We need a low self-driving cart for carrying parts between stations in assembly halls. It follows the magnetic tape already on the floor (50 mm wide, north pole up), forwards and backwards, and reads our 13.56 MHz station cards. It carries 200 kg, fairly evenly spread, on a closed flat deck of at least 600 by 480 mm. The load's centre can be 80 mm ahead or behind, 40 mm to a side and 250 mm above the deck. It has to slide under racks and turn on the spot, so keep it within 900 long, 600 wide and 240 high, with a turning circle under 1,050 mm. Two people lift it into a van, so 70 kg at most.

Loaded, it should do 0.7 m/s and run three hours on a charge. The halls are dry, with falls of up to 1 per cent and gentle ridges and dips of up to 7 mm, and it mustn't lose grip there. People cross its path. It must see obstacles in both directions, stop from full speed within 0.5 m, and stop if it touches something. People will also step on whatever sticks out, so allow for an 800 N foot. With a flat battery, one person must be able to push it clear. The battery has to come out with the load still on. Our chargers give 29.2 V at 10 A, and we stock 22 mm panel controls.

We'll build about 200 a year. We're a sheet metal and welding shop with some turning and milling, and we buy drives complete. Our deburring drum only takes small pieces, so think about the edges on anything big.

**Design reasoning**

**Where the wheels go**

The turning circle decides the layout. With the drive wheels near one end, say 270 mm from the middle, the far bumper corner would sweep a circle of about 1,430 mm. With them at mid length the corner lies 260 across and 394 along from the centre, and the circle is 944 mm. So I use two driven wheels in the middle, steered by their speed difference, and a caster near each corner.

Six wheels on a rigid frame don't all touch an uneven floor, and the drives may be the ones that hang. The usual cure is to spring them down. At full load each tyre should carry about 400 N. Two springs set for that would have the tyres push up 800 N, while the empty vehicle weighs about 600 N. It would rise off its casters unless ballasted past 81 kg, over the limit.

Instead the load itself presses the tyres down. Each drive wheel shares a rocker with the rear caster behind it, hinged 160 behind the axle and 110 ahead of the caster's swivel. The front casters stand on a beam that pivots at its middle, so the body rests on three points. Going forwards, with casters trailing 25, a centred payload puts 1,962 × 245/405 ÷ 2 × 135/295 = 272 N on each tyre. The vehicle's own weight adds about 130 N. In reverse the casters swing round and I estimate 330 N.

The rockers swing 2.2 degrees each way and the beam 1.8, before steel horns or beam ends meet rubber pads under the rails. A ridge under both drive wheels can be 7.8 mm high with the rear casters in their worst position.

**Drive**

At 261 kg gross, 3 per cent rolling resistance takes 77 N, a 1 per cent slope 26 N and 0.3 m/s² another 78 N. That is 181 N, or 6.8 N m per 150 mm wheel. A 150 W motor of 0.48 N m through 30:1 at 80 per cent gives 11.5 N m, and 3,000 rpm gives 0.79 m/s. The tyre needs a friction of 90/400 = 0.23 forwards and 0.27 in reverse. With the load 80 ahead, reverse needs about a third.

An 80 mm motor at axle height would end 1 mm above the floor pan and take the place of the cable ducts. I stand the hollow-shaft gearbox upright, which lifts the motor 54 mm and leaves room beneath.

The gearbox shouldn't carry the wheel. A separate aluminium housing with two 6004 bearings bolts to the other face of the 8 mm rocker plate. The rim is dished, so the bearings' middle lies only 10 mm inboard of the tread's. The polyurethane tyre is moulded onto the rim.

**The load's way to the floor**

The deck is 2 mm steel over a frame of 25 x 25 x 2 box tube, with two rails and five cross members at most 180 mm apart. An even 200 kg is 0.0054 MPa, which bends the sheet to about 0.0054 × 180²/(2 × 2²) = 22 MPa. A thicker deck without a frame would need its own bearings for hinges and pivot, and the mass limit argues against it.

I estimate no caster passes 930 N in a full stop. The first cross member, which carries the front pivot, then bends with 930 × 157.5 = 146 N m. Over 1,230 mm³ that is 119 MPa with its ends taken as free. The axle beam, 25 x 50 x 3, sees up to 930 × 215 with its casters turned outwards. Over about 4,120 mm³ at the pivot hole, that is 49 MPa.

Two stub pins would each put a rocker's tilting moment into one 6 mm bracket. One 25 mm pin right across lets the two sides balance and keeps the wheels parallel. It works hardest at the root of its 20 mm journals. With the caster turned outwards they see 400 × 76 + 930 × 71 = 96 N m, or about 123 MPa. C45 yields at about 305, but the root's corner, eased by only 0.3, asks for a fatigue sum before release. The brackets are reamed in line after welding, because heat would pull finished bores out.

**Touching and being stepped on**

Each end has a bought contact edge in an extruded aluminium bar on two plungers, with 13 mm of travel. An edge fixed to the panel would have only its own rubber to stop in. Switches at the plungers open after 1.5 mm, and slotted guides let the bar swing about 2 degrees when one end is hit. A foot 20 mm from the end gives 800 × 115 = 92 N m at the plunger hole, about 184 MPa in 6061-T6, which yields at 240. At the rear, the same foot pulls about 1,000 N through one tail post and bends its arm to about 197 MPa. S235 yields at 235, so this is a thin margin.

Contact alone can't stop 261 kg from full speed in 13 mm, so four infrared sensors look out at each end, with 0.8 m of reach.

**Pushing it with a flat battery**

The brakes are spring-applied, so an electric release is useless here. A lever on the rear panel works one Bowden cable between the two brake levers. The sheath pushes the left one inboard and the wire pulls the right one. A drum of 7 mm radius turned 90 degrees takes up 11 mm, or 5.5 mm at each 63 mm lever, which is 5 degrees. The sheath must stay untied, because it follows the left lever.

**Supply and wiring**

The 29.2 V charger fits a lithium iron phosphate battery of 25.6 V. At 18.4 Ah it holds 471 Wh. Driving takes about 77 N × 0.79 m/s ÷ 0.64 = 95 W, plus perhaps 40 W for brakes and electronics, so about 3.5 hours. The battery slides out through a rear door above the bumper, under the loaded deck.

Stop buttons, contact edges and bumper switches feed a safety relay that drops the contactor, both drivers' torque and the brake coils. Leads run through two ducts under the motors, with slack at each rocker.

**Making and servicing it**

At 200 a year, laser, brake and saw suit the frame and covers, the round parts are turned, and only the bumper bar earns an extrusion die. Shell, end panels, pan and rocker plates are too big for the drum, so their exposed cut edges are broken by 0.3. Small plates that get handled, such as the battery door, are tumbled.

The frame is welded and coated, then gets its pin and front axle. Electronics, battery shelf, front panel and power parts follow. Each drive is built and tested on the bench and slides onto the hinge pin from its side. Rear panel, bumpers and casters come next, and the bumper switches are locked before the casters block the spanner. The shell goes on last. It drops over the frame, slides 14 mm back until its two pegs sit in the frame, and takes four screws at the rear.

**Check**

- Payload 200 kg: the frame sees 119 MPa of S235's 235, but fatigue at the hanger's weld has to be worked out. The bend reliefs at the slope's corners are notches, so a proof load must confirm it. Small hard feet between cross members aren't covered. The casters, rated for 981 N, have too little over an estimated 930: that load must be worked out, or heavier ones fitted.
- Deck: met, about 670 by 532 flat against 600 by 480.
- Load off centre: standing, with the load 80 ahead, the support reaches about 80 to each side against 40 asked. Full braking is to be tested.
- Size: met, 788 x 540 x 213 within 900 x 600 x 240. Turning circle: met, 944 under 1,050.
- Mass: budget 55 kg, though my tally of pieces runs to 61. Under 70 either way, with 9 left for scanners and side edges, to be weighed with them.
- Speed: 0.79 m/s by calculation, so met on stretches kept clear of people. Missed where they cross, since it must creep there until it has the scanners.
- Slope: met for torque, 6.8 of 11.5 N m. Grip isn't shown: reversing with the load 80 ahead and 40 aside, the lighter tyre carries about 200 N and asks 90/200 = 0.45, so the main board must speed up more gently there. Ridges and dips: met for one gentle shape at a time under a wheel or a pair. A ridge lying slantwise under a drive wheel and the opposite front caster asks about 1.5 degrees of the beam. With 1.3 a wheel could lose its grip, so the beam swings 1.8; grip there is to be tested. The front casters then reach up to 66 mm from the middle of their wells in the pan, which are 136 across and so leave 2. With both front casters in a 7 mm dip, the front tape sensor keeps only about 2 mm above level floor. A sharp 7 mm step across both front casters would stop it under load.
- Three hours: about 3.5 calculated without the laser scanners, to be tested with them and an aged battery. Three hours allow 471/3 = 157 W, so with a new battery the two may draw 22 W together.
- Stop within 0.5 m: with 800 N on the tyres, 0.17 m at a friction of 0.6 and 0.25 m at 0.4, plus reaction. Reversing, or a load set forward, lengthens it: both together, down a 1 per cent slope, need 0.43 m at 0.4 and leave 0.09 s to react. To be tested; if that's too short, reverse must be held to 0.7 m/s.
- Seeing obstacles both ways: missed for something narrow or low, which may slip past the sensors, as they stand up to 166 mm apart. For larger things it's to be tested. A safety-rated laser scanner at each end must guard the full width over the stopping distance, so that it needn't creep where people cross. Room, current and price have to be worked out.
- Stop on contact: missed at the sides, which have no contact edge, and at full speed. From a creep of 0.15 m/s it would need 6 to 9 mm forwards, and 7 to 11 in reverse, of the 11.5 left after the switch opens, for frictions of 0.6 to 0.4. At 0.4 that would leave relay and brakes 15 ms at most, and I'd expect the bar to bottom. So the main board must limit the creep to 0.1 m/s: reversing with the load 80 ahead, so with 540 N on the tyres, it then needs 0.1²/(2 × 0.4 × 540/261) = 0.006 m at a friction of 0.4 and leaves relay and brakes about 55 ms, which is to be tested. Both sides need contact edges, at most 30 mm thick to stay within 600 wide; how they bear a foot of 800 N and how fast it may turn on them have to be worked out. The infrared sensors aren't safety-rated, so where people share the way it must creep until the scanners guard it, and after that wherever their field is cut short, as at a station.
- Foot of 800 N: bumper bar and tail post stay below yield by calculation. Plungers, front posts and pan are to be tested.
- Pushing by hand: to be tested. With all play against it, one brake lever may get only 3.6 degrees. The gearmotor's maker must say whether that frees the brake, and how hard the gearbox drags; if the brake stays on, the drum must grow.
- Battery out under load and 22 mm controls: met, with a 172 x 96 hatch for the 160 x 90 battery, and 22.3 mm holes. Charger: its 29.2 V and 10 A suit, but its plug must fit the vehicle's socket and ground the pilot contact.
- Tape and cards: a tape sensor at each end and a 13.56 MHz reader in the middle. Polarity and reading distance are to be tested.

The model doesn't have the laser scanners and the side edges yet, and the vehicle mustn't be released without them.

design.py (build123d, millimetres) builds the pieces and their assembly, and ends with product, the parts list, where each made piece names the folder of its shop programs. Its other words: bodies: what moves as one, the first standing still; joins: how the copies of a body hold; joints: a tree, each at 0 in the pose drawn; holds_by: the pair that keeps a setting, or hand, or load; stops: copies that meet at the end of a range; couples: gears, screws, belts and cables; followers: pushed along until they touch; rolls: how it runs on the floor; springs: their two ends; cables: drawn only; order: each copy with the way it comes from, and how far; show: about six seconds of the product at work; along: threaded on before the wire is fixed; bends: pressed aside as the other moves; carries: the load of its use; yearly: how many are made in a year; spec: the ratings, loads, sizes and flows of such a product; drives: what moves each axis; tools: tool points with their payload; unit: two parts of one bought reducer or screw. Part 1 of 3:

FILE: design.py
"""Low-profile magnetic-tape AGV for 200 kg: two centre drives on rockers and four casters under a closed steel shell."""

import math

from build123d import *


# ---- Body. The front is at -y; the origin lies on the floor between the drive wheels.
WIDTH, LENGTH = 540, 720
SKIRT_Z, DECK_Z = 30, 213
SLOPE_RUN, SLOPE_ANGLE = 48, 50
SKIN = 2  # sheet of shell, panels and trays
SKIN_RADIUS = 2  # inside radius of the shell's crisp edges
SEAM = 0.3  # between the shell's own flanges
EDGE_BREAK = 0.3  # on the cut edges that a hand meets, where a piece is too large for the tumbler
PANEL_SEAM = 1  # round the end panels, room for the bent shell on the welded frame
END_Y = LENGTH / 2
WALL_Y = END_Y - SKIN
SLOPE_LENGTH = SLOPE_RUN / math.cos(math.radians(SLOPE_ANGLE))
KNEE_Z = DECK_Z - SLOPE_RUN * math.tan(math.radians(SLOPE_ANGLE))

# ---- Controls, sensors and lights of the front
CONTROL_PITCH, CONTROL_DOWN, CONTROL_HOLE = 72, 42, 22.3  # holes to IEC 60947-5-1
EYE_Z, EYE_X, EYE_HOLE, EYE_LENGTH = 121, (-231, -65, 65, 231), 18.3, 47  # M18 x 1 sensors
LIGHT_X, LIGHT_L, LIGHT_H = 153, 82, 11
LENS_L, LENS_H, LENS_T, LENS_STUD = 106, 19, 4, 47  # flange behind the panel
LED_GAP, BOARD_T = 5, 1.6
WINDOW_W, WINDOW_H, WINDOW_TOP, WINDOW_PROUD = 36, 91, 144, 1
WINDOW_RIM, WINDOW_FLANGE = 4, 2  # bonding flange
INSERT_PLAY = 0.25  # lens and window in their openings, a side
RADIO_Z, RADIO_STUD = 82, 34
REST_W, REST_LEG, REST_ARM, REST_GAP = 80, 17, 11, 0.5  # props under the slope's edge
CLEAT_L, CLEAT_LEG, CLEAT_DOWN = 50, 20, 33  # angles behind the slope's seams

# ---- Bumpers
BAR_Z, BAR_L, BAR_H, BAR_GAP = 44, 520, 17, 13
CARRIER_D, EDGE_D, EDGE_R, EDGE_CAP_T = 12, 9, 5, 3
DOVETAIL = (9, 11, 4)  # mouth, root, depth
PLUNGER_X, PLUNGER_D, PLUNGER_PLAY = 122, 14, 0.2
PLUNGER_L, TAIL_D, TAIL_END, SPIGOT_D, SPIGOT_L, LEAD_BORE = 33.5, 10, 4, 8, 7.5, 4
GUIDE_W, GUIDE_H, GUIDE_L, GUIDE_WALL, GUIDE_CORNER = 32, 26, 47, 4, 4
GUIDE_RIDGE, GUIDE_LEDGE = 15, 21  # the switch's nut sits on a ridge, so that a spanner passes over the screws on the ledges
PLUNGER_SLOT, TAIL_SLOT = 15, 12  # widths that let the bar swing 2 degrees when one end is hit
GUIDE_SCREWS = [(-11.5, 7), (11.5, 37)]
SWITCH_Y, SWITCH_D, SWITCH_L, SWITCH_OUT, SWITCH_STROKE = 14, 8, 32, 1.8, 1.5  # a limit switch, M8 x 1, stands in each guide
CAM_DEPTH, CAM_RAMP, CAM_FLOOR = 1.2, 30, (-1, 1.5)  # the plunger's groove under the switch: it trips after 1.5 of the bar's travel
BAR_SPRING = dict(wire=1.1, outer=13.2, active_coils=6, free_length=32.5)
CLIP_AT = BAR_GAP + SKIN + GUIDE_L
BAR_SPRING_L = CLIP_AT - GUIDE_WALL - PLUNGER_L
CAM_D = PLUNGER_D - PLUNGER_PLAY - 2 * CAM_DEPTH
SWITCH_Z = BAR_Z + CAM_D / 2 + SWITCH_OUT

# ---- Tape sensors
TAPE_W, TAPE_BOTTOM, TAPE_Y, TAPE_LAMPS, TAPE_LAMP_PITCH = 104, 11, 343, 8, 13
TAPE_D, TAPE_H, TAPE_SCREW_X, TAPE_SCREW_Z, TAPE_FOOT = 17, 45, 36, 48, 16
TAPE_RAISED = (0, 7)  # the rear one clears the floor with the rockers on their stops
TAPE_BACK = TAPE_Y - TAPE_D

# ---- Frame
PAN_T, PAN_W = 4, 532
FLOOR_Z = SKIRT_Z + PAN_T
TUBE, TUBE_WALL, TUBE_R, VENT = 25, 2, 3, 4
RAIL_FROM, RAIL_TO = -305, 335
MID_X, MID_Y, BACK_Y = 135, 90, 70  # the centre posts; the cross members ahead of the drives and behind them
RAIL_Z = DECK_Z - SKIN - TUBE / 2
RAIL_UNDER = RAIL_Z - TUBE / 2
POST_T, SHIELD_Y, SHIELD_W, SHIELD_TOP = 4, -198, 148, 88
NOSE_FOOT_W, NOSE_FOOT_TOP, NOSE_W, NOSE_KNEES, NOSE_TOP = 100, 80, 50, (84, 172), 207
TAIL_POST_W, TAIL_POST_ARM, TAIL_SCREW_Z = 40, 40, (75, 160)
TAB_L, TAB_H, TAB_PLAY, SHIELD_TAB_X = 20, 3.5, 0.3, 58  # posts, shields and brackets stand in slots of the pan
PANEL_STUD_X, PANEL_STUD_Z, PANEL_STUD_HOLE, DRIVER_WAY = 32, 70, 7.5, 16  # the front panel can be set 1 each way
LUG_X, LUG_W, LUG_H, LUG_FOOT, LUG_Z = 255, 30, 30, 22, (75, 175)
PEG_D, PEG_L, PEG_Z, PEG_GAP = 6, 12, 62, 2
SHELL_PLAY, SHELL_SLIDE = 2, 14  # pegs and screws have upright slots, so the deck lies on the frame; the shell slides back onto its pegs
SPLASH_X, SPLASH_Y, SPLASH_W, SPLASH_H, SPLASH_FOOT, SPLASH_SCREW = 212, -80, 104, 120, 14, 40
NOTCHES, CASTER_WELL = [(122, 52), (195, 74)], 136  # for reducer and wheel: from x outward, and half their length
ARM_NOTCH_X, BOSS_NOTCH_X, BOSS_NOTCH_L = 178, 142, 50  # for the rocker's arm and its boss

# ---- Casters
CASTER_X, CASTER_Y, CASTER_H, CASTER_D, CASTER_W, TRAIL = 190, 270, 100, 75, 28, 25
CASTER_PLATE, CASTER_HOLES, CASTER_CROWN = (95, 65, 3), (72, 45), 4
CENTRE_POST_L = RAIL_UNDER - FLOOR_Z
CROSS_L = 2 * CASTER_X - TUBE

# ---- Drive wheels
TRACK, WHEEL_D, WHEEL_W = 440, 150, 40
AXLE_Z = WHEEL_D / 2
# ---- Drive train
RIM_D, RIM_WALL, RIM_WEB, TYRE_R = 135, 6, 5, 4
RATIO, MOTOR_OFFSET, REDUCER_T, MOTOR_L, BRAKE_L, ENCODER_L = 30, 54, 52, 64, 26, 16
PLATE_X, PLATE_T, PLATE_R, PILOT_D, FLANGE_PCD = 182, 8, 44, 50, 70
HOUSING_FLANGE_D, HOUSING_FLANGE_T, HOUSING_D, HOUSING_L, HOUSING_SPIGOT, HOUSING_THROAT = 84, 7, 54, 36, 3, 34
BEARING_BORE, BEARING_D, BEARING_W, BEARING_AT = 20, 42, 12, 8  # 6004-2RS
CIRCLIP_GROOVE, CIRCLIP_T = 44.5, 1.75  # DIN 472
SHAFT_IN, COLLAR_D, COLLAR_L, SPACER_L = 64, 26, 4, 5
KEY, KEY_DEPTH, KEYWAY_TO, DRIVE_KEY_L, HUB_KEY_L = 6, 3.5, 12.8, 40, 16  # DIN 6885 A
HUB_D, HUB_T, HUB_PILOT, HUB_L, HUB_PCD, HUB_SCREWS = 72, 8, 36, 20, 56, 6
END_CAP_D, END_CAP_T, SHAFT_TAP = 34, 5, 19
HOUSING_X = PLATE_X + PLATE_T
BEARING_X = HOUSING_X + BEARING_AT
HUB_X = BEARING_X + 2 * BEARING_W + SPACER_L
SHAFT_OUT = 2 * BEARING_W + SPACER_L + HUB_L - 1
DRIVE_KEY_AT, HUB_KEY_AT = -38, SHAFT_OUT - 2 - HUB_KEY_L / 2
MOTOR_X, MOTOR_Z = PLATE_X - REDUCER_T, AXLE_Z + MOTOR_OFFSET

# ---- Suspension
# The body stands on three points, so an uneven floor doesn't change what the wheels carry: on the front axle's pivot, and on the hinges of
HINGE_Y, HINGE_Z, SWING = 160, 52, 2.2
HINGE_X = PLATE_X + PLATE_T / 2
ARM_R, KEEL_Z, WAIST, NECK_Z, HORN_W, HEEL_H = 22, 37, (90, 104), 150, 30, 8
CASTER_PAD, CASTER_TAB = (100, 72, 6), (30, 5)
STOP_PAD = (19, 50, 5)
PIN_D, JOURNAL_D, PIN_PLAY, END_PLAY = 25, 20, 0.04, 0.4
BOSS_D, BOSS_SPIGOT, BOSS_L, BUSH_D, BUSH_L, BUSH_FLANGE_D, BUSH_FLANGE = 34, 30, 44, 24, 14, 28, 2
BRACKET_X, BRACKET_T, BRACKET_W, BRACKET_FORK = 133, 6, 50, 14
KEEPER, KEEPER_DEPTH, KEEPER_SCREW_Y = (46, 22, 4), 3, 14
STOP_Y, STOP_Z = (0, CASTER_Y), RAIL_UNDER - STOP_PAD[2]
SHOULDER_X = HOUSING_X - BOSS_L - BUSH_FLANGE - END_PLAY / 2
PIN_END = HOUSING_X + BUSH_FLANGE + END_PLAY / 2
KEEPER_X, KEEPER_Z = BRACKET_X + BRACKET_T / 2, HINGE_Z + PIN_D / 2 - KEEPER_DEPTH + KEEPER[1] / 2
BEAM_Z, BEAM_SWING, BEAM_H, BEAM_WALL, BEAM_R = 147, 1.8, 50, 3, 4.5
BEAM_END_W, BEAM_END_FOOT = 38, 60
DRAIN_D, DRAIN_X = 10, 170
SLEEVE_D, SLEEVE_L = 30, 38
HANGER_W, HANGER_T, HANGER_R, HANGER_EAR, HANGER_PLAY = 80, 6, 7.5, 22, 1
BUFFER, BUFFER_X = (40, 16, 15), 120
PIVOT_OUT = (1, 5)  # the pivot pin beyond the hanger's front, and beyond its keeper
HANGER_FACE = SLEEVE_L / 2 + BUSH_FLANGE + HANGER_PLAY / 2 + HANGER_T
PIVOT_KEEPER_Z = BEAM_Z + JOURNAL_D / 2 - KEEPER_DEPTH + KEEPER[1] / 2
CROSS_Y = (-CASTER_Y, -MID_Y, BACK_Y, HINGE_Y, CASTER_Y)

# ---- Hand release of the brakes
# One Bowden cable closes both levers toward each other, as on a bicycle's V-brake: its sheath pushes the left one inboard,
# and its wire pulls the right one inboard. The two eyes share the drum's stroke, half each.
BRAKE_LEVER_L, BRAKE_LEVER_W, BRAKE_LEVER_SWING = 63, 8, 5
RELEASE_L, RELEASE_TURN, RELEASE_DRUM_R = 26, 90, 7  # lifted, the lever stays below the deck
SHEATH_D, SHEATH_BEND, WIRE_D, WIRE_WAY = 5, 70, 1.5, 2
FERRULE_SEAT, FERRULE_DEPTH = 5.8, 8  # for the end ferrule of a 5 mm brake sheath; the ferrules aren't drawn
FITTING_D, FITTING_PITCH, FITTING_FLATS = 5, 0.8, 8  # both levers' eyes are tapped M5
ADJUSTER_L, ADJUSTER_HEAD, ADJUSTER_OUT, ADJUSTER_NUT = 16, 11, 8, 2.5  # the sheath stop: thread, head, thread outside the eye, lock nut
WIRE_CLAMP_STUD, WIRE_CLAMP_HEX, WIRE_CLAMP_L = 7, 6, 13

# ---- Battery bay and rear panel
BATTERY, BATTERY_Y, BATTERY_Z = (160, 220, 90), 232, 68
SHELF_W, SHELF_FROM, SHELF_TO, SHELF_FOOT, SHELF_SCREW_X, SHELF_SCREW_Y = 214, 178, 296, 17, 117, (188, 240)
STRAP_W, STRAP_Y, STRAP_SCREW_X, STRAP_PLAY = 30, (195, 265), 94, 0.8
FLARE_L, FLARE_ANGLE, FLARE_MARGIN = 16, 25, 20  # the straps' mouths are wider than the hatch
HATCH, DOOR, DOOR_SCREWS, DOOR_Z = (172, 96), (212, 114), (192, 70), 115
PAD, PAD_X, HANDLE_X = (40, 50, 25), 30, -12
POLE_X, POLE_Z, POLE_PITCH = -50, 130, 11
REAR_FLANGE, REAR_EYE_Z = 12, (135, 186)  # the inner sensors look over the door
MAIN_SWITCH_AT, CHARGE_AT, REAR_STOP_AT, RELEASE_AT = (-138, 168), (-138, EYE_Z), (138, 168), (-228, 186)
AERIAL_AT, AERIAL_STUD, REAR_STOP_DROP = (226, 180), 12, 10
BATTERY_FRONT, BATTERY_BACK = BATTERY_Y - BATTERY[1] / 2, BATTERY_Y + BATTERY[1] / 2
REAR_EYES = [(x, REAR_EYE_Z[abs(x) < DOOR[0] / 2]) for x in EYE_X]

# ---- Electrics
TRAY_W, TRAY_L, TRAY_Y, TRAY_LIP, STANDOFF_L = 224, 196, -196, 50, 10
TRAY_Z = FLOOR_Z + STANDOFF_L
TRAY_FEET = [(x, TRAY_Y + y) for x in (-70, 70) for y in (-86, 88)]
BOARD_W, BOARD_L, BOARD_Y = 180, 100, -238
BOARD_Z = TRAY_Z - SKIN + STANDOFF_L
BOARD_HOLES = [(x, y) for x in (-84, 0, 84) for y in (-44, 44)]
SOCKETS = {"eye 1": (-68, -42), "light 1": (-52, -42), "eye 2": (-36, -42), "radio": (-17, -42), "front tape": (17, -42),
           "eye 3": (36, -42), "light 2": (52, -42), "eye 4": (68, -42), "driver 1": (-64, 42), "reader": (-41, 42),
           "driver 2": (-18, 42), "rear tape": (18, 42), "eye 7": (36, 42), "eye 8": (52, 42), "supply": (68, 42),
           "safety": (82, 16), "shell": (82, -16), "eye 6": (-82, 26), "eye 5": (-82, 11), "charger": (-82, -4),
           "release": (-82, -14), "battery": (82, 0)}
DRIVER_X, DRIVER_Y, DRIVER_SCREW, DRIVER_H = 51, -140, 44, 36
# Units with two ears on the pan: centre, turn, distance of the screws
UNITS_Y = -149
ON_PAN = {"reader": ((0, 0), 90, 92), "fuse": ((-148, 106), 0, 46), "shell socket": ((82, -324), -90, 48),
          **{unit: ((x, UNITS_Y), 90, span) for unit, x, span in (("resistor", -255, 40), ("contactor", -222, 62), ("fuse box", -171, 68), ("bus", -134, 72),
                                                                 ("converter", 170, 66), ("relay", 226, 72))}}
EAR_T, READER = 4, (60, 76, 26)
DUCT, DUCT_WALL, DUCT_X, DUCT_SCREW = (45, 120, 25), 2, 85, 50

CLEAR = {3: 3.4, 4: 4.5, 5: 5.5, 6: 6.6, 8: 9}
CLINCH = {4: (5.4, 7.9, 2), 5: (6.4, 8.7, 2)}  # shank, body and height of self-clinching nuts
STUD_FLANGE, STUD_FLANGE_T, STUD_RELIEF = 1.5, 0.8, (5, 1.2)  # ISO 13918 PT: the flange is so much wider than the thread; the recess for an M3's
STANDOFF = {3: 4.2, 4: 7.1}
UP = (Align.CENTER, Align.CENTER, Align.MIN)
DOWN = (Align.CENTER, Align.CENTER, Align.MAX)
SIDES = (-1, 1)


# ======== Sketches that several pieces share

def bent(plane, points, t, r):
    """The section of a sheet, t thick, whose middle runs through the points, with inside radius r."""
    line = [Vector(p) for p in points]
    ways = [(b - a).normalized() for a, b in zip(line, line[1:])]
    lefts = [Vector(-w.Y, w.X) for w in ways]
    mitres = [lefts[0], *((a + b) / (1 + a.dot(b)) for a, b in zip(lefts, lefts[1:])), lefts[-1]]
    left, right = ([p + m * way * t / 2 for p, m in zip(line, mitres)] for way in (1, -1))
    with BuildSketch(plane) as section:
        Polygon(*left, *right[::-1], align=None)
        for k in range(1, len(line) - 1):
            inner, outer = (left[k], right[k]) if ways[k - 1].cross(ways[k]).Z > 0 else (right[k], left[k])
            fillet(section.vertices().sort_by_distance(inner)[0], r)
            fillet(section.vertices().sort_by_distance(outer)[0], r + t)
    return section.sketch


def cut_edges(sheet):
    """The edges that the cut leaves round both faces of a sheet, followed over its bends."""
    faces = sheet.faces().sort_by(SortBy.AREA)
    skin, found = list(faces[-2:]), ShapeList()
    for face in skin:
        for edge in face.edges():
            beside = next(f for f in faces if f != face and edge in f.edges())
            if beside.normal_at(edge @ 0.5).dot(face.normal_at(edge @ 0.5)) < 0.99:
                found.append(edge)
            elif beside not in skin:
                skin.append(beside)
    return found


def half_section(outside, inside=()):
    """Half the section of a round piece; outside and inside list (diameter, z) from bottom to top."""
    inside = inside or [(0, outside[0][1]), (0, outside[-1][1])]
    with BuildSketch(Plane.XZ) as section:
        Polygon(*[(d / 2, z) for d, z in [*outside, *inside[::-1]]], align=None)
    return section.sketch


def barrel(d, z0, z1, c):
    """An outside diameter with a chamfer at each end."""
    return [(d - 2 * c, z0), (d, z0 + c), (d, z1 - c), (d - 2 * c, z1)]


def bore(d, z0, z1, c):
    """A through hole with a lead-in at each end."""
    return [(d + 2 * c, z0), (d, z0 + c), (d, z1 - c), (d + 2 * c, z1)]


def blind_tap(d, pitch, depth):
    """(diameter, depth) along a blind tapped hole, from its mouth to the drill's point."""
    core = round(d - pitch + 0.01, 1)
    return [(d, 0), (d, depth), (core, depth), (core, depth + 4), (0, depth + 4 + core / 2 / math.tan(math.radians(59)))]


def window_outline(grow, z):
    with BuildSketch(Plane.XY.offset(z)) as outline:
        with Locations((0, WINDOW_W / 2 - WINDOW_H)):
            Circle(WINDOW_W / 2 + grow)
            Rectangle(WINDOW_W + 2 * grow, WINDOW_H - WINDOW_W / 2 + grow, align=(Align.CENTER, Align.MIN))
    return outline.sketch


def grid(size):
    return [(i * size[0] / 2, j * size[1] / 2) for i in SIDES for j in SIDES]


def ears(unit):
    """Where the two screws of a unit go into the pan."""
    (x, y), turn, span = ON_PAN[unit]
    return [(x, y + s * span / 2) if turn else (x + s * span / 2, y) for s in SIDES]


def at_both_ends(points):
    """Points of the front end, then the same at the rear."""
    return [(e * x, e * y) for e in (1, -1) for x, y in points]


GUIDE_TAPS = at_both_ends([(s * PLUNGER_X + x, y - WALL_Y) for s in SIDES for x, y in GUIDE_SCREWS])
BRACKET_TAPS = at_both_ends([(s * TAPE_SCREW_X, TAPE_FOOT - TAPE_BACK) for s in SIDES])
SHELF_TAPS = [(s * SHELF_SCREW_X, y) for s in SIDES for y in SHELF_SCREW_Y]
UNIT_TAPS = [p for unit in ON_PAN for p in ears(unit)]
DUCT_TAPS = grid((2 * DUCT_X, 2 * DUCT_SCREW))
SPLASH_TAPS = [(s * (SPLASH_X + k * SPLASH_SCREW), SPLASH_Y - SPLASH_FOOT) for s in SIDES for k in (0, 1)]
PAN_TAPS = GUIDE_TAPS + BRACKET_TAPS + SHELF_TAPS + UNIT_TAPS + DUCT_TAPS + SPLASH_TAPS
# Slots for the frame's tabs: middle, and the tab's size
PAN_SLOTS = [slot for s in SIDES for slot in (
    *(((s * CASTER_X, e * (WALL_Y - POST_T / 2)), (TAB_L, POST_T)) for e in SIDES),
    *(((s * CASTER_X + k * SHIELD_TAB_X, SHIELD_Y), (TAB_L, POST_T)) for k in SIDES),
    ((s * BRACKET_X, HINGE_Y), (BRACKET_T, TAB_L)))]
TAIL_SCREWS = [(s * CASTER_X, z) for s in SIDES for z in TAIL_SCREW_Z]
SHELL_SCREWS = [(s * LUG_X, z) for s in SIDES for z in LUG_Z]
KEEPER_SCREWS = [(s * KEEPER_SCREW_Y, KEEPER_Z) for s in SIDES]
PIVOT_SCREWS = [(s * KEEPER_SCREW_Y, PIVOT_KEEPER_Z) for s in SIDES]
CASTERS = grid((2 * CASTER_X, 2 * CASTER_Y))
STRAP_HOLES = [(s * STRAP_SCREW_X, y) for y in STRAP_Y for s in SIDES]
DRIVER_HOLES = [(s * DRIVER_X + k * DRIVER_SCREW, DRIVER_Y) for s in SIDES for k in SIDES]
SLOPE = Plane(Pos(0, SLOPE_RUN - END_Y, DECK_Z) * Rot(SLOPE_ANGLE, 0, 0))


# ======== Shell and panels

def make_shell(deburred=True):
    """Deck, sides and front slope from one blank. Origin: on the floor under the middle."""
    side, top, brow, outer = (WIDTH - SKIN) / 2, DECK_Z - SKIN / 2, SLOPE_RUN - END_Y, SKIN + SKIN_RADIUS
    setback = outer * math.tan(math.radians(SLOPE_ANGLE / 2))
    knee = SLOPE.from_local_coords((0, -SLOPE_LENGTH, -SKIN / 2))
    with BuildPart() as shell:
        extrude(bent(Plane.XZ, [(-side, SKIRT_Z), (-side, top), (side, top), (side, SKIRT_Z)], SKIN, SKIN_RADIUS), END_Y, both=True)
        with BuildSketch(Plane.YZ):
            Polygon((-END_Y, SKIRT_Z), (END_Y, SKIRT_Z), (END_Y, DECK_Z), (brow + setback, DECK_Z), (brow + setback, DECK_Z - outer),
                    (brow - outer / math.tan(math.radians(SLOPE_ANGLE)), DECK_Z - outer), (-END_Y, KNEE_Z), align=None)
        extrude(amount=WIDTH, both=True, mode=Mode.INTERSECT)
        corner = brow + SKIN / 2 * math.tan(math.radians(SLOPE_ANGLE / 2))
        extrude(bent(Plane.YZ, [(0, top), (corner, top), (knee.Y, knee.Z)], SKIN, SKIN_RADIUS), WIDTH / 2 - outer, both=True)
        with BuildSketch(SLOPE):  # below its bend the slope widens to meet the sides
            with Locations((0, -SLOPE_LENGTH)):
                Rectangle(WIDTH - 2 * (SKIN + SEAM), SLOPE_LENGTH - 2 * setback, align=(Align.CENTER, Align.MIN))
        extrude(amount=-SKIN)
        if deburred:  # all round, but for the two bend reliefs
            chamfer([edge for edge in cut_edges(shell.part) if edge.center().Y > 0 or edge.center().Z < DECK_Z - 2 * outer], EDGE_BREAK)
        with BuildSketch(SLOPE):
            with Locations(*[(k * CONTROL_PITCH, -CONTROL_DOWN) for k in (-1, 0, 1)]):
                Circle(CONTROL_HOLE / 2)
        extrude(amount=-SKIN, mode=Mode.SUBTRACT)
    return shell.part


def make_shell_lug():
    """Spot welded inside the shell's side, with a peg in front and a nut at the rear. Origin: on its hole"""
    back = WIDTH / 2 - SKIN - LUG_X
    with BuildPart() as lug:
        extrude(bent(Plane.XZ, [(back - LUG_FOOT, SKIN / 2), (back - SKIN / 2, SKIN / 2), (back - SKIN / 2, LUG_H)], SKIN, SKIN_RADIUS), LUG_W / 2, both=True)
        Hole(CLINCH[5][0] / 2)
    return lug.part


def make_corner_cleat():
    """Spot welded behind a seam, it ties the slope to the side. Origin: on its outer corner"""
    with BuildPart() as cleat:
        extrude(bent(Plane.XZ, [(-CLEAT_LEG, -SKIN / 2), (-SKIN / 2, -SKIN / 2), (-SKIN / 2, -CLEAT_LEG)], SKIN, SKIN_RADIUS), CLEAT_L / 2, both=True)
    return cleat.part


def make_front_panel(deburred=True):
    """Lies flat: x across, y the height above the floor, z outward from its back."""
    top = KNEE_Z - SKIN * math.cos(math.radians(SLOPE_ANGLE)) - PANEL_SEAM
    with BuildPart() as panel:
        with BuildSketch():
            with Locations((0, SKIRT_Z)):
                Rectangle(WIDTH - 2 * (SKIN + PANEL_SEAM), top - SKIRT_Z, align=(Align.CENTER, Align.MIN))
            with Locations(*[(x, EYE_Z) for x in EYE_X]):
                Circle(EYE_HOLE / 2, mode=Mode.SUBTRACT)
            with Locations(*[(s * LIGHT_X, EYE_Z) for s in SIDES]):
                SlotOverall(LIGHT_L, LIGHT_H, mode=Mode.SUBTRACT)
            with Locations(*[(s * PLUNGER_X, BAR_Z) for s in SIDES]):
                Circle(PLUNGER_D / 2 + 0.5, mode=Mode.SUBTRACT)
            with Locations((0, WINDOW_TOP)):
                add(window_outline(0, 0), mode=Mode.SUBTRACT)
        extrude(amount=SKIN)
        if deburred:
            chamfer(cut_edges(panel.part), EDGE_BREAK)
    return panel.part


def make_slope_rest():
    """Spot welded behind the front panel, it takes a blow on the stop button. Origin: on the floor under the panel's back"""
    angle = math.radians(SLOPE_ANGLE)
    knee = KNEE_Z + 1.5 * SKIN * (math.tan(angle) - 1 / math.cos(angle)) - REST_GAP / math.cos(angle)
    arm = (SKIN / 2 + REST_ARM * math.cos(angle), knee + REST_ARM * math.sin(angle))
    with BuildPart() as rest:
        extrude(bent(Plane.YZ, [(SKIN / 2, knee - REST_LEG), (SKIN / 2, knee), arm], SKIN, SKIN_RADIUS), REST_W / 2, both=True)
    return rest.part


def make_rear_panel(deburred=True):
    """Stands as fitted, its back on y = 0; the top flange lies under the deck's edge, clear of the rails' ends"""
    top = DECK_Z - SKIN - PANEL_SEAM - SKIN / 2
    with BuildPart() as panel:
        extrude(bent(Plane.YZ, [(SKIN / 2, SKIRT_Z), (SKIN / 2, top), (-REAR_FLANGE, top)], SKIN, SKIN_RADIUS), WIDTH / 2 - SKIN - PANEL_SEAM, both=True)
        with BuildSketch(Plane.XZ):
            with Locations((0, DOOR_Z)):
                RectangleRounded(*HATCH, 3)
        extrude(amount=-SKIN, mode=Mode.SUBTRACT)
        if deburred:
            chamfer(cut_edges(panel.part), EDGE_BREAK)
        with BuildSketch(Plane.XZ):
            for points, d in (([(x, DOOR_Z + z) for x, z in grid(DOOR_SCREWS)], CLINCH[4][0]), (REAR_EYES, EYE_HOLE), (TAIL_SCREWS, CLEAR[6]),
                              ([MAIN_SWITCH_AT, CHARGE_AT, REAR_STOP_AT, RELEASE_AT], CONTROL_HOLE), ([AERIAL_AT], AERIAL_STUD + 0.3),
                              ([(s * PLUNGER_X, BAR_Z) for s in SIDES], PLUNGER_D + 1)):
                with Locations(*points):
                    Circle(d / 2)
            with Locations(*SHELL_SCREWS):
                SlotCenterToCenter(2 * SHELL_PLAY, CLEAR[5] + 0.5, rotation=90)
        extrude(amount=-SKIN, mode=Mode.SUBTRACT)
    return panel.part


def make_battery_door():
    """Closes the hatch in the rear panel"""
    with BuildPart() as door:
        with BuildSketch():
            RectangleRounded(*DOOR, 6)
            with Locations(*grid(DOOR_SCREWS)):
                Circle(CLEAR[4] / 2, mode=Mode.SUBTRACT)
        extrude(amount=SKIN)
    return door.part


def make_door_pad():
    """Soft EPDM sponge, 35 kPa at 25%: it presses the battery against the shelf's stop with 75 N. The door's screws take hold before it touches"""
    with BuildPart() as pad:
        with BuildSketch():
            RectangleRounded(*PAD[:2], 6)
        extrude(amount=PAD[2])
    return pad.part


def make_light_lens():
    """Origin: on the panel's back, z outward."""
    with BuildPart() as lens:
        with BuildSketch():
            RectangleRounded(LENS_L, LENS_H, 3)
        extrude(amount=-LENS_T)
        with Locations(*[(s * LENS_STUD, 0) for s in SIDES]):
            CounterBoreHole(CLEAR[3] / 2, STUD_RELIEF[0] / 2, STUD_RELIEF[1])
        with BuildSketch():
            SlotOverall(LIGHT_L - 2 * INSERT_PLAY, LIGHT_H - 2 * INSERT_PLAY)
        extrude(amount=SKIN)
    return lens.part


def make_window():
    """The radio's lamps show through it. Origin: the middle of its top edge on the panel's back, z outward."""
    with BuildPart() as window:
        extrude(window_outline(WINDOW_RIM, 0), -WINDOW_FLANGE)
        extrude(window_outline(-INSERT_PLAY, 0), SKIN + WINDOW_PROUD)
    return window.part


def make_led_board():
    """Lights one slot from behind its lens"""
    with BuildPart() as board:
        with BuildSketch():
            RectangleRounded(LENS_L, LENS_H, 2)
            with Locations(*[(s * LENS_STUD, 0) for s in SIDES]):
                Circle(1.6, mode=Mode.SUBTRACT)
        extrude(amount=BOARD_T)
    return board.part


# ======== Frame

def make_base_pan(deburred=True):
    with BuildPart() as pan:
        with BuildSketch() as plan:
            Rectangle(PAN_W, 2 * WALL_Y)
            with Locations(*[(s * PAN_W / 2, 0) for s in SIDES]):
                for x, y in NOTCHES:
                    Rectangle(PAN_W - 2 * x, 2 * y, mode=Mode.SUBTRACT)
            with Locations(*[(s * PAN_W / 2, HINGE_Y) for s in SIDES]):
                Rectangle(PAN_W - 2 * ARM_NOTCH_X, HINGE_Y, align=(Align.CENTER, Align.MAX), mode=Mode.SUBTRACT)
                Rectangle(PAN_W - 2 * BOSS_NOTCH_X, BOSS_NOTCH_L, mode=Mode.SUBTRACT)
            fillet(plan.vertices(), 6)
            with Locations(*CASTERS):
                Circle(CASTER_WELL / 2, mode=Mode.SUBTRACT)
            with Locations(*at_both_ends([(0, TAPE_D / 2 - TAPE_Y)])):
                RectangleRounded(TAPE_W + 8, TAPE_D + 6, 3, mode=Mode.SUBTRACT)
            RectangleRounded(READER[0] + 4, READER[1] + 2, 3, mode=Mode.SUBTRACT)
            for middle, size in PAN_SLOTS:
                with Locations(middle):
                    Rectangle(size[0] + TAB_PLAY, size[1] + TAB_PLAY, mode=Mode.SUBTRACT)
        extrude(amount=PAN_T)
        if deburred:
            chamfer(cut_edges(pan.part), EDGE_BREAK)
        for points, d in ((TRAY_FEET, CLEAR[4]), (PAN_TAPS, 4)):
            with Locations(*points):
                Hole(d / 2)
    return pan.part


def make_nose_post():
    """Hangs the pan's front from the end of a rail, and carries the front panel. Origin: on the floor under the panel's back."""
    foot, head = POST_T / 2, WALL_Y + RAIL_FROM - POST_T / 2
    with BuildPart() as post:
        extrude(bent(Plane.YZ, [(foot, FLOOR_Z), *zip((foot, head), NOSE_KNEES), (head, NOSE_TOP)], POST_T, POST_T), NOSE_W / 2, both=True)
        with Locations((0, foot, FLOOR_Z)):
            Box(NOSE_FOOT_W, POST_T, NOSE_FOOT_TOP - FLOOR_Z, align=UP)
            Box(TAB_L, POST_T, TAB_H, align=DOWN)
        with Locations(*[Pos(s * PANEL_STUD_X, foot, PANEL_STUD_Z) * Rot(90, 0, 0) for s in SIDES]):
            Hole(PANEL_STUD_HOLE / 2, POST_T)
    return post.part


def make_caster_shield():
    """Stands between a front caster and the power parts; it lets a driver through to the panel's nuts, and takes the shell's peg.
    Lies flat: x across, y the height above the floor."""
    with BuildPart() as shield:
        with BuildSketch() as outline:
            with Locations((0, FLOOR_Z)):
                Rectangle(SHIELD_W, SHIELD_TOP - FLOOR_Z, align=(Align.CENTER, Align.MIN))
            fillet(outline.vertices().group_by(Axis.Y)[-1], 6)
            with Locations(*[(s * SHIELD_TAB_X, FLOOR_Z) for s in SIDES]):
                Rectangle(TAB_L, TAB_H, align=(Align.CENTER, Align.MAX))
            with Locations(*[(s * PANEL_STUD_X, PANEL_STUD_Z) for s in SIDES]):
                Circle(DRIVER_WAY / 2, mode=Mode.SUBTRACT)
            with Locations(*[(s * (LUG_X - CASTER_X), PEG_Z) for s in SIDES]):
                SlotCenterToCenter(2 * SHELL_PLAY, PEG_D + 1.5, rotation=90, mode=Mode.SUBTRACT)
        extrude(amount=POST_T / 2, both=True)
    return shield.part


def make_tail_post():
    """Hangs the pan's rear from a rail, and carries the rear panel. Origin: on the floor under the panel's back."""
    middle, top = -POST_T / 2, RAIL_UNDER - POST_T / 2
    with BuildPart() as post:
        extrude(bent(Plane.YZ, [(middle, FLOOR_Z), (middle, top), (-TAIL_POST_ARM, top)], POST_T, POST_T), TAIL_POST_W / 2, both=True)
        with Locations((0, middle, FLOOR_Z)):
            Box(TAB_L, POST_T, TAB_H, align=DOWN)
        with Locations(*[Pos(0, middle, z) * Rot(90, 0, 0) for z in TAIL_SCREW_Z]):
            Hole(2.5, POST_T)
    return post.part


def make_hinge_bracket():
    """Stands in the pan and forks round a cross member. Lies flat: x from the hinge along the vehicle, y the height above the floor."""
    on_base = (Align.CENTER, Align.MIN)
    with BuildPart() as bracket:
        with BuildSketch() as outline:
            with Locations((0, FLOOR_Z)):
                Rectangle(BRACKET_W, RAIL_UNDER + BRACKET_FORK - FLOOR_Z, align=on_base)
                fillet(outline.vertices().group_by(Axis.Y)[-1], 6)
                Rectangle(TAB_L, TAB_H, align=(Align.CENTER, Align.MAX))
            with Locations((0, RAIL_UNDER)):
                Rectangle(TUBE + 2 * TAB_PLAY, TUBE, align=on_base, mode=Mode.SUBTRACT)
        extrude(amount=BRACKET_T / 2, both=True)
        with Locations((0, HINGE_Z)):
            Hole(PIN_D / 2)
        with Locations(*KEEPER_SCREWS):
            Hole(2.5)
    return bracket.part


def box_tube(length, vented=True):
    with BuildPart() as tube:
        with BuildSketch():
            RectangleRounded(TUBE, TUBE, TUBE_R)
            RectangleRounded(TUBE - 2 * TUBE_WALL, TUBE - 2 * TUBE_WALL, TUBE_R - TUBE_WALL, mode=Mode.SUBTRACT)
        extrude(amount=length / 2, both=True)
        if vented:  # lets the air out while it is welded shut
            with Locations(Pos(TUBE / 2, 0, 0) * Rot(0, 90, 0)):
                Hole(VENT / 2, 2 * TUBE_WALL)
    return tube.part


def make_deck_rail():
    return box_tube(RAIL_TO - RAIL_FROM, vented=False)


def make_cross_member():
    return box_tube(CROSS_L)


def make_centre_post():
    return box_tube(CENTRE_POST_L)


# ======== Suspension

def horn(y):
    """The two top corners of the rocker's horn at y; it lands flat on its stop pad."""
    swing = math.radians(SWING)
    return [(at, HINGE_Z + (STOP_Z - HINGE_Z - abs(at - HINGE_Y) * math.sin(swing)) / math.cos(swing)) for at in (y - HORN_W / 2, y + HORN_W / 2)]


def make_swing_plate(deburred=True):
    """The rocker, from the drive to the rear caster. Origin: on the axle; x along the vehicle, y up."""
    (fore, aft), keel, sole = map(horn, STOP_Y), HINGE_Z - ARM_R, CASTER_H + CASTER_PAD[2]
    toe, heel = CASTER_Y - CASTER_PAD[1] / 2 - 4, CASTER_Y + CASTER_PAD[1] / 2 - 6
    knee, neck, ankle = (HINGE_Y + 14, keel), (aft[0][0], NECK_Z), (aft[1][0], sole + 2.5 * HEEL_H)
    corners = [(0, KEEL_Z), knee, (toe, sole), (heel, sole), (heel, sole + HEEL_H), ankle, *aft[::-1], neck, WAIST, (fore[1][0], WAIST[1]), *fore[::-1], (fore[0][0], AXLE_Z)]
    with BuildPart() as plate:
        with BuildSketch() as outline:
            Polygon(*[(y, z - AXLE_Z) for y, z in corners], align=None)
            for (y, z), radius in ((knee, ARM_R), (WAIST, 60), (neck, 15), (ankle, 10), *((corner, 3) for corner in fore + aft)):
                fillet(outline.vertices().sort_by_distance((y, z - AXLE_Z))[0], radius)
            Circle(PLATE_R)
            fillet([v for v in outline.vertices() if abs(math.hypot(v.X, v.Y) - PLATE_R) < 0.01 and abs(v.Y) > 1], 8)
            with Locations((CASTER_Y, sole - AXLE_Z)):
                Rectangle(*CASTER_TAB, align=(Align.CENTER, Align.MAX))
        extrude(amount=PLATE_T / 2, both=True)
        Hole(PILOT_D / 2)
        with PolarLocations(FLANGE_PCD / 2, 4, 45):
            Hole(CLEAR[6] / 2)
        with Locations((HINGE_Y, HINGE_Z - AXLE_Z)):
            Hole(BOSS_SPIGOT / 2)
        if deburred:
            chamfer(cut_edges(plate.part), EDGE_BREAK)
    return plate.part


def make_caster_pad():
    """The tab of a rocker or of a beam end stands in its slot. Origin: over the swivel; +x points outward."""
    with BuildPart() as pad:
        with BuildSketch():
            RectangleRounded(*CASTER_PAD[:2], 8)
            with Locations(*grid(CASTER_HOLES)):
                Circle(CLEAR[8] / 2, mode=Mode.SUBTRACT)
            with Locations((HINGE_X - CASTER_X, 0)):
                Rectangle(PLATE_T + TAB_PLAY, CASTER_TAB[0] + TAB_PLAY, mode=Mode.SUBTRACT)
        extrude(amount=CASTER_PAD[2])
    return pad.part


BOSS = ([*barrel(BOSS_D, PLATE_T - BOSS_L, 0, 0.3), (BOSS_SPIGOT - 0.04, 0), (BOSS_SPIGOT - 0.04, PLATE_T - 0.5), (BOSS_SPIGOT - 1.04, PLATE_T)],
        bore(BUSH_D, PLATE_T - BOSS_L, PLATE_T, 0.5))


def make_hinge_boss():
    """Origin: where its shoulder meets the rocker."""
    with BuildPart() as boss:
        revolve(half_section(*BOSS), Axis.Z)
    return boss.part


PIN_HALF = [(PIN_D - PIN_PLAY, SHOULDER_X - 0.5), (PIN_D - PIN_PLAY - 1, SHOULDER_X), (JOURNAL_D - PIN_PLAY + 0.6, SHOULDER_X), (JOURNAL_D - PIN_PLAY, SHOULDER_X + 0.3),
            (JOURNAL_D - PIN_PLAY, PIN_END - 0.5), (JOURNAL_D - PIN_PLAY - 1, PIN_END)]
KEEPER_SLOT = KEEPER[2] + TAB_PLAY


def make_hinge_pin():
    """One pin across the vehicle carries both rockers, so the wheels stand parallel; each runs between a shoulder and an end cap. Origin: its middle."""
    tapped = [(d, PIN_END - depth) for d, depth in blind_tap(8, 1.25, SHAFT_TAP)[::-1]]
    whole = lambda half: [*[(d, -z) for d, z in half[::-1]], *half]
    with BuildPart() as pin:
        revolve(half_section(whole(PIN_HALF), whole(tapped)), Axis.Z)
        with Locations((0, PIN_D / 2 - KEEPER_DEPTH, KEEPER_X + KEEPER[2] / 2)):
            Box(PIN_D, KEEPER_DEPTH, KEEPER_SLOT, align=(Align.CENTER, Align.MIN, Align.CENTER), mode=Mode.SUBTRACT)
    return pin.part


def make_pin_keeper():
    """Lies in a pin's slot, and holds it against sliding and turning."""
    with BuildPart() as keeper:
        with BuildSketch():
            RectangleRounded(*KEEPER[:2], 3)
            with Locations(*[(s * KEEPER_SCREW_Y, 0) for s in SIDES]):
                Circle(CLEAR[5] / 2, mode=Mode.SUBTRACT)
        extrude(amount=KEEPER[2])
    return keeper.part


def make_stop_pad():
    """Rubber of 90 Shore A under the rail; a horn of the rocker, or a beam end, lands on it."""
    with BuildPart() as pad:
        with BuildSketch():
            RectangleRounded(*STOP_PAD[:2], 3)
        extrude(amount=STOP_PAD[2])
    return pad.part


def make_axle_beam():
    """The front axle: a box tube on edge. Origin: on the pivot; z across the vehicle, y up."""
    with BuildPart() as beam:
        with BuildSketch():
            RectangleRounded(TUBE, BEAM_H, BEAM_R)
            RectangleRounded(TUBE - 2 * BEAM_WALL, BEAM_H - 2 * BEAM_WALL, BEAM_R - BEAM_WALL, mode=Mode.SUBTRACT)
        extrude(amount=PLATE_X, both=True)
        with Locations(Rot(0, 90, 0)):
            Hole(SLEEVE_D / 2)
        with Locations(*[Pos(0, -BEAM_H / 2, s * DRAIN_X) * Rot(90, 0, 0) for s in SIDES]):  # vent and drain for welding and the plating baths
            Hole(DRAIN_D / 2, 2 * BEAM_WALL)
    return beam.part


def make_beam_end():
    """Closes the axle's tube, stands on a caster's pad and lands on a stop pad. Lies flat: x along the vehicle, y the height above the floor."""
    swing, sole = math.radians(BEAM_SWING), CASTER_H + CASTER_PAD[2]
    top = BEAM_Z + (STOP_Z - BEAM_Z - HOUSING_X * math.sin(swing)) / math.cos(swing)
    half = [(BEAM_END_FOOT / 2, sole), (BEAM_END_FOOT / 2, sole + HEEL_H), (BEAM_END_W / 2, BEAM_Z - BEAM_H / 2 + HEEL_H), (BEAM_END_W / 2, top)]
    with BuildPart() as end:
        with BuildSketch() as outline:
            Polygon(*half, *[(-x, y) for x, y in half[::-1]], align=None)
            fillet(outline.vertices().group_by(Axis.Y)[-1], 3)
            with Locations((0, sole)):
                Rectangle(*CASTER_TAB, align=(Align.CENTER, Align.MAX))
        extrude(amount=PLATE_T / 2, both=True)
    return end.part


SLEEVE = barrel(SLEEVE_D - 0.2, -SLEEVE_L / 2, SLEEVE_L / 2, 0.5), bore(BUSH_D, -SLEEVE_L / 2, SLEEVE_L / 2, 0.5)


def make_axle_sleeve():
    """Welded through both walls of the beam, it holds two bushes. Origin: its middle."""
    with BuildPart() as sleeve:
        revolve(half_section(*SLEEVE), Axis.Z)
    return sleeve.part


def make_axle_hanger():
    """Welded under the first cross member, it forks over the axle. Origin: on the floor under the pivot."""
    leg, top, bottom = HANGER_FACE - HANGER_T / 2, RAIL_UNDER - HANGER_T / 2, BEAM_Z - HANGER_EAR
    with BuildPart() as hanger:
        extrude(bent(Plane.YZ, [(-leg, bottom), (-leg, top), (leg, top), (leg, bottom)], HANGER_T, HANGER_R), HANGER_W / 2, both=True)
        with Locations(Pos(0, 0, BEAM_Z) * Rot(90, 0, 0)):
            Hole(JOURNAL_D / 2)
        with Locations(*[Pos(x, leg, z) * Rot(90, 0, 0) for x, z in PIVOT_SCREWS]):
            Hole(2.5, HANGER_T)
    return hanger.part


PIVOT = barrel(JOURNAL_D - PIN_PLAY, -HANGER_FACE - PIVOT_OUT[0], HANGER_FACE + KEEPER[2] + PIVOT_OUT[1], 0.8)


def make_pivot_pin():
    """Origin: in the middle of the hanger, z rearward."""
    with BuildPart() as pin:
        revolve(half_section(PIVOT), Axis.Z)
        with Locations((0, JOURNAL_D / 2 - KEEPER_DEPTH, HANGER_FACE + KEEPER[2] / 2)):
            Box(JOURNAL_D, KEEPER_DEPTH, KEEPER_SLOT, align=(Align.CENTER, Align.MIN, Align.CENTER), mode=Mode.SUBTRACT)
    return pin.part


def make_axle_buffer():
    """Rubber of 50 Shore A, about 110 N a mm, squeezed by 1 between cross member and beam: the pair centres the axle and damps the body's roll."""
    with BuildPart() as buffer:
        with BuildSketch():
            RectangleRounded(*BUFFER[:2], 3)
        extrude(amount=BUFFER[2])
    return buffer.part



HOUSING = ([(PILOT_D - 1.04, -HOUSING_SPIGOT), (PILOT_D - 0.04, 0.5 - HOUSING_SPIGOT), (PILOT_D - 0.04, 0), *barrel(HOUSING_FLANGE_D, 0, HOUSING_FLANGE_T, 0.5),
            (HOUSING_D, HOUSING_FLANGE_T), (HOUSING_D, HOUSING_L - 1), (HOUSING_D - 2, HOUSING_L)],
           [(HOUSING_THROAT, -HOUSING_SPIGOT), (HOUSING_THROAT, BEARING_AT), (BEARING_D, BEARING_AT), (BEARING_D, HOUSING_L - 0.6), (BEARING_D + 1.2, HOUSING_L)])
CIRCLIP_AT = BEARING_AT + 2 * BEARING_W


def make_bearing_housing():
    with BuildPart() as housing:
        revolve(half_section(*HOUSING), Axis.Z)
        with Locations((0, 0, CIRCLIP_AT)):
            Cylinder(CIRCLIP_GROOVE / 2, CIRCLIP_T + 0.1, align=UP, mode=Mode.SUBTRACT)
        with PolarLocations(FLANGE_PCD / 2, 4, 45):
            Hole(CLEAR[6] / 2)
    return housing.part

SHAFT_SLIP, SHAFT_SEAT = BEARING_BORE - 0.03, BEARING_BORE + 0.01  # seat k6
SHAFT = [(SHAFT_SLIP - 2, -SHAFT_IN), (SHAFT_SLIP, 1 - SHAFT_IN), (SHAFT_SLIP, -COLLAR_L), *barrel(COLLAR_D, -COLLAR_L, 0, 0.3), (SHAFT_SEAT, 0),
         (SHAFT_SEAT, 2 * BEARING_W), (SHAFT_SLIP, 2 * BEARING_W + 0.5), (SHAFT_SLIP, SHAFT_OUT - 0.6), (SHAFT_SLIP - 1.2, SHAFT_OUT)]
KEY_SEATS = [(DRIVE_KEY_AT, DRIVE_KEY_L), (HUB_KEY_AT, HUB_KEY_L)]
KEY_FLOOR = BEARING_BORE / 2 - KEY_DEPTH


def make_wheel_shaft():
    """Origin: where its collar meets the inner bearing."""
    tapped = [(d, SHAFT_OUT - depth) for d, depth in blind_tap(8, 1.25, SHAFT_TAP)]
    with BuildPart() as shaft:
        revolve(half_section(SHAFT, [(0, -SHAFT_IN), *tapped[::-1]]), Axis.Z)
        with BuildSketch(Plane.YZ.offset(KEY_FLOOR)):
            for at, length in KEY_SEATS:
                with Locations((0, at)):
                    SlotOverall(length, KEY, rotation=90)
        extrude(amount=KEY, mode=Mode.SUBTRACT)
    return shaft.part


SPACER = barrel(COLLAR_D, 0, SPACER_L, 0.3), bore(BEARING_BORE + 0.2, 0, SPACER_L, 0.3)


def make_shaft_spacer():
    with BuildPart() as spacer:
        revolve(half_section(*SPACER), Axis.Z)
    return spacer.part


HUB = ([*barrel(HUB_D, 0, HUB_T, 0.5), (HUB_PILOT - 0.04, HUB_T), (HUB_PILOT - 0.04, HUB_L - 1), (HUB_PILOT - 2.04, HUB_L)], bore(BEARING_BORE, 0, HUB_L, 0.5))


def make_wheel_hub():
    with BuildPart() as hub:
        revolve(half_section(*HUB), Axis.Z)
        Box(KEYWAY_TO, KEY, HUB_L, align=(Align.MIN, Align.CENTER, Align.MIN), mode=Mode.SUBTRACT)
        with PolarLocations(HUB_PCD / 2, HUB_SCREWS, 30):
            Hole(3)
    return hub.part


END_CAP = barrel(END_CAP_D, 0, END_CAP_T, 0.5), [(8.5, 0), (8.5, END_CAP_T)]


def make_end_cap():
    with BuildPart() as cap:
        revolve(half_section(*END_CAP), Axis.Z)
    return cap.part


RIM_BORE, WEB_AT = RIM_D - 2 * RIM_WALL, WHEEL_W / 2 - RIM_WEB
RIM = ([(RIM_D, -WHEEL_W / 2), (RIM_D, WHEEL_W / 2)],
       [(RIM_BORE + 2, -WHEEL_W / 2), (RIM_BORE, 1 - WHEEL_W / 2), (RIM_BORE, WEB_AT), (HUB_PILOT + 1, WEB_AT), (HUB_PILOT, WEB_AT + 0.5), (HUB_PILOT, WHEEL_W / 2)])


def make_wheel_rim():
    """Dished, so that the bearings stand under the tread."""
    with BuildPart() as rim:
        revolve(half_section(*RIM), Axis.Z)
        with PolarLocations(HUB_PCD / 2, HUB_SCREWS, 30):
            Hole(CLEAR[6] / 2)
    return rim.part


def make_tyre():
    """Polyurethane, moulded onto the primed rim; crowned, which is also its draft."""
    with BuildPart() as tyre:
        with BuildSketch(Plane.XZ) as section:
            Polygon((RIM_D / 2, -WHEEL_W / 2), (WHEEL_D / 2 - 0.4, -WHEEL_W / 2), (WHEEL_D / 2, 0), (WHEEL_D / 2 - 0.4, WHEEL_W / 2), (RIM_D / 2, WHEEL_W / 2), align=None)
            fillet(section.vertices().group_by(Axis.X)[1], TYRE_R)
        revolve(axis=Axis.Z)
    return tyre.part


# ======== Bumpers. Carrier, edge and caps: x outward from the carrier's back, y up, z along the bar.

CARRIER_L = BAR_L - 2 * EDGE_CAP_T


def dovetail(play):
    mouth, root, depth = DOVETAIL
    return [(CARRIER_D, mouth / 2 - play), (CARRIER_D - depth + play, root / 2 - 2 * play), (CARRIER_D - depth + play, 2 * play - root / 2), (CARRIER_D, play - mouth / 2)]


CARRIER = [(0, -BAR_H / 2), (CARRIER_D, -BAR_H / 2), *dovetail(0)[::-1], (CARRIER_D, BAR_H / 2), (0, BAR_H / 2)]


def make_edge_carrier():
    with BuildPart() as carrier:
        with BuildSketch():
            Polygon(*CARRIER, align=None)
        extrude(amount=CARRIER_L / 2, both=True)
        with Locations(*[Pos(0, 0, s * PLUNGER_X) * Rot(0, 90, 0) for s in SIDES]):
            Hole(SPIGOT_D / 2)
    return carrier.part


def nose(start):
    """The bumper's rounded outline, from start outward."""
    with BuildSketch() as outline:
        with Locations((start, 0)):
            Rectangle(CARRIER_D + EDGE_D - start, BAR_H, align=(Align.MIN, Align.CENTER))
        fillet(outline.vertices().group_by(Axis.X)[-1], EDGE_R)
    return outline.sketch


def make_edge_cap():
    """Rubber, so that it gives with the edge."""
    with BuildPart() as cap:
        extrude(nose(0), EDGE_CAP_T / 2, both=True)
    return cap.part


PLUNGER_END = CLIP_AT + TAIL_END
PLUNGER_GROOVE = (7, CLIP_AT, 0.95)  # diameter, place and width for a DIN 6799 clip
CAM_AT = BAR_GAP + SKIN + SWITCH_Y
CAM = [(CAM_D + 2 * CAM_DEPTH, CAM_AT + CAM_FLOOR[0] - CAM_DEPTH / math.tan(math.radians(CAM_RAMP))), *((CAM_D, CAM_AT + z) for z in CAM_FLOOR),
       (CAM_D + 2 * CAM_DEPTH, CAM_AT + CAM_FLOOR[1] + CAM_DEPTH)]
PLUNGER = ([(SPIGOT_D - 0.76, -SPIGOT_L), (SPIGOT_D + 0.04, 0.7 - SPIGOT_L), (SPIGOT_D + 0.04, 0), *barrel(PLUNGER_D - PLUNGER_PLAY, 0, PLUNGER_L, 0.4),
            (TAIL_D - PLUNGER_PLAY + 1, PLUNGER_L), (TAIL_D - PLUNGER_PLAY, PLUNGER_L + 0.5), (TAIL_D - PLUNGER_PLAY, PLUNGER_END - 0.5), (TAIL_D - PLUNGER_PLAY - 1, PLUNGER_END)],
           [(LEAD_BORE + 0.2, -SPIGOT_L), (LEAD_BORE + 0.2, PLUNGER_L - 2), (LEAD_BORE, PLUNGER_L - 1.9), (LEAD_BORE, PLUNGER_END)])


def make_plunger():
    """Hollow for one of the edge's leads; a foot of 800 N on the bar's very end asks 260 MPa in its tail. Origin: on the carrier's back, z inward."""
    d, at, width = PLUNGER_GROOVE
    with BuildPart() as plunger:
        revolve(half_section(*PLUNGER), Axis.Z)
        revolve(half_section(barrel(PLUNGER_D, at, at + width, 0.1), [(d, at), (d, at + width)]), Axis.Z, mode=Mode.SUBTRACT)
        revolve(half_section([(PLUNGER_D, CAM[0][1]), (PLUNGER_D, CAM[-1][1])], CAM), Axis.Z, mode=Mode.SUBTRACT)
    return plunger.part


def guide_outline():
    """Its inner corners are cut off, clear of a caster's sweep."""
    with BuildSketch() as outline:
        Rectangle(GUIDE_W, GUIDE_L, align=(Align.CENTER, Align.MIN))
        chamfer(outline.vertices().group_by(Axis.Y)[-1], GUIDE_CORNER)
    return outline.sketch


def make_plunger_guide():
    """Origin: on the pan at the panel's back, y inward"""
    with BuildPart() as guide:
        extrude(guide_outline(), GUIDE_LEDGE)
        Box(GUIDE_RIDGE, GUIDE_L, GUIDE_H, align=(Align.CENTER, Align.MIN, Align.MIN))
        mouth = Plane.XZ.shift_origin((0, 0, BAR_Z - FLOOR_Z))
        for width, height, depth in ((TAIL_SLOT, TAIL_D, GUIDE_L), (PLUNGER_SLOT, PLUNGER_D, GUIDE_L - GUIDE_WALL)):
            with BuildSketch(mouth):
                SlotOverall(width, height)
            extrude(amount=-depth, mode=Mode.SUBTRACT)
        with Locations(mouth):
            CounterSinkHole(TAIL_D / 2, PLUNGER_SLOT / 2 + 0.25, PLUNGER_D, 90)
        with Locations(*GUIDE_SCREWS):
            Hole(CLEAR[4] / 2)
        with Locations((0, SWITCH_Y, GUIDE_H)):
            Hole(SWITCH_D / 2, FLOOR_Z + GUIDE_H - BAR_Z)
    return guide.part


def make_bumper_spring():
    """Pushes a plunger out"""
    with BuildPart() as spring:
        Cylinder(BAR_SPRING["outer"] / 2, BAR_SPRING_L, align=UP)
        Hole(BAR_SPRING["outer"] / 2 - BAR_SPRING["wire"])
    return spring.part


# ======== Trays and brackets

def make_sensor_bracket():
    """Non-magnetic, slotted for the sensor's height. Origin: on the pan at the sensor's back."""
    top, screw = TAPE_BOTTOM + TAPE_RAISED[1] + TAPE_H + 1 - FLOOR_Z, TAPE_SCREW_Z + TAPE_RAISED[1] / 2 - FLOOR_Z
    with BuildPart() as bracket:
        extrude(bent(Plane.YZ, [(SKIN / 2, top), (SKIN / 2, SKIN / 2), (TAPE_FOOT + 8, SKIN / 2)], SKIN, SKIN_RADIUS), TAPE_SCREW_X + 10, both=True)
        with BuildSketch(Plane.XZ):
            with Locations(*[(s * TAPE_SCREW_X, screw) for s in SIDES]):
                SlotCenterToCenter(TAPE_RAISED[1] + 4, CLEAR[4], rotation=90)
            with Locations((0, screw)):
                Circle(9)
        extrude(amount=-SKIN, mode=Mode.SUBTRACT)
        with Locations(*[(s * TAPE_SCREW_X, TAPE_FOOT) for s in SIDES]):
            Hole(CLEAR[4] / 2)
    return bracket.part


def make_electronics_tray():
    """Its tall sides shield the board from the front casters. Origin: the middle of its floor."""
    lip = (TRAY_W - SKIN) / 2
    with BuildPart() as tray:
        extrude(bent(Plane.XZ, [(-lip, TRAY_LIP), (-lip, -SKIN / 2), (lip, -SKIN / 2), (lip, TRAY_LIP)], SKIN, SKIN_RADIUS), TRAY_L / 2, both=True)
        for points, d in ((TRAY_FEET, STANDOFF[4]), (DRIVER_HOLES, CLINCH[4][0]), ([(x, y + BOARD_Y) for x, y in BOARD_HOLES], STANDOFF[3])):
            with Locations(*[(x, y - TRAY_Y) for x, y in points]):
                Hole(d / 2)
    return tray.part


def make_splash_wall():
    """Stands between a drive tyre and the power parts; its three holes suit either side. Origin: on the pan under its face toward the tyre."""
    with BuildPart() as wall:
        extrude(bent(Plane.YZ, [(-SKIN / 2, SPLASH_H), (-SKIN / 2, SKIN / 2), (-SPLASH_FOOT - 7, SKIN / 2)], SKIN, SKIN_RADIUS), SPLASH_W / 2, both=True)
        with Locations(*[(k * SPLASH_SCREW, -SPLASH_FOOT) for k in (-1, 0, 1)]):
            Hole(CLEAR[4] / 2)
    return wall.part


def make_battery_shelf():
    """Lifts the battery over the rear tape sensor and bumper; its tongue reaches over the hinge pin. Origin: on the floor under the vehicle's middle."""
    leg, top, foot = (SHELF_W - SKIN) / 2, BATTERY_Z - SKIN / 2, FLOOR_Z + SKIN / 2
    toe, stop = SHELF_W / 2 + SHELF_FOOT, BATTERY_FRONT - SKIN / 2
    with BuildPart() as shelf:
        extrude(bent(Plane.XZ.offset(-SHELF_FROM), [(-toe, foot), (-leg, foot), (-leg, top), (leg, top), (leg, foot), (toe, foot)], SKIN, SKIN_RADIUS), SHELF_FROM - SHELF_TO)
        extrude(bent(Plane.YZ, [(SHELF_FROM + 5, top), (stop, top), (stop, BATTERY_Z + 25)], SKIN, SKIN_RADIUS), 60, both=True)
        for points, d in ((SHELF_TAPS, CLEAR[4]), (STRAP_HOLES, CLINCH[4][0])):
            with Locations(*points):
                Hole(d / 2)
    return shelf.part


def make_battery_strap():
    """A hoop that the battery slides under, flared toward the hatch. Origin: on the shelf."""
    leg, top, toe = (BATTERY[0] + SKIN) / 2 + STRAP_PLAY, BATTERY[2] + STRAP_PLAY + SKIN / 2, STRAP_SCREW_X + 8
    root, flare = STRAP_W / 2 + 3, Vector(0, FLARE_L).rotate(Axis.Z, -FLARE_ANGLE)
    with BuildPart() as strap:
        extrude(bent(Plane.XZ, [(-toe, SKIN / 2), (-leg, SKIN / 2), (-leg, top), (leg, top), (leg, SKIN / 2), (toe, SKIN / 2)], SKIN, SKIN_RADIUS), STRAP_W / 2, both=True)
        for s in SIDES:
            extrude(bent(Plane.XY.offset(FLARE_MARGIN), [(s * leg, 0), (s * leg, root), (s * (leg + flare.X), root + flare.Y)], SKIN, SKIN_RADIUS),
                    BATTERY[2] - 2 * FLARE_MARGIN, dir=(0, 0, 1))
        with Locations(*[(s * STRAP_SCREW_X, 0) for s in SIDES]):
            Hole(CLEAR[4] / 2)
    return strap.part


def make_main_board():
    with BuildPart() as board:
        with BuildSketch():
            RectangleRounded(BOARD_W, BOARD_L, 3)
            with Locations(*BOARD_HOLES):
                Circle(1.6, mode=Mode.SUBTRACT)
        extrude(amount=BOARD_T)
    return board.part


# ======== Bought: the gearmotor. Origin: at the mounting face, on the axle for the reducer and on the motor's own axis for the rest, y up, z outward

GEAR_Z = (-34, -20)
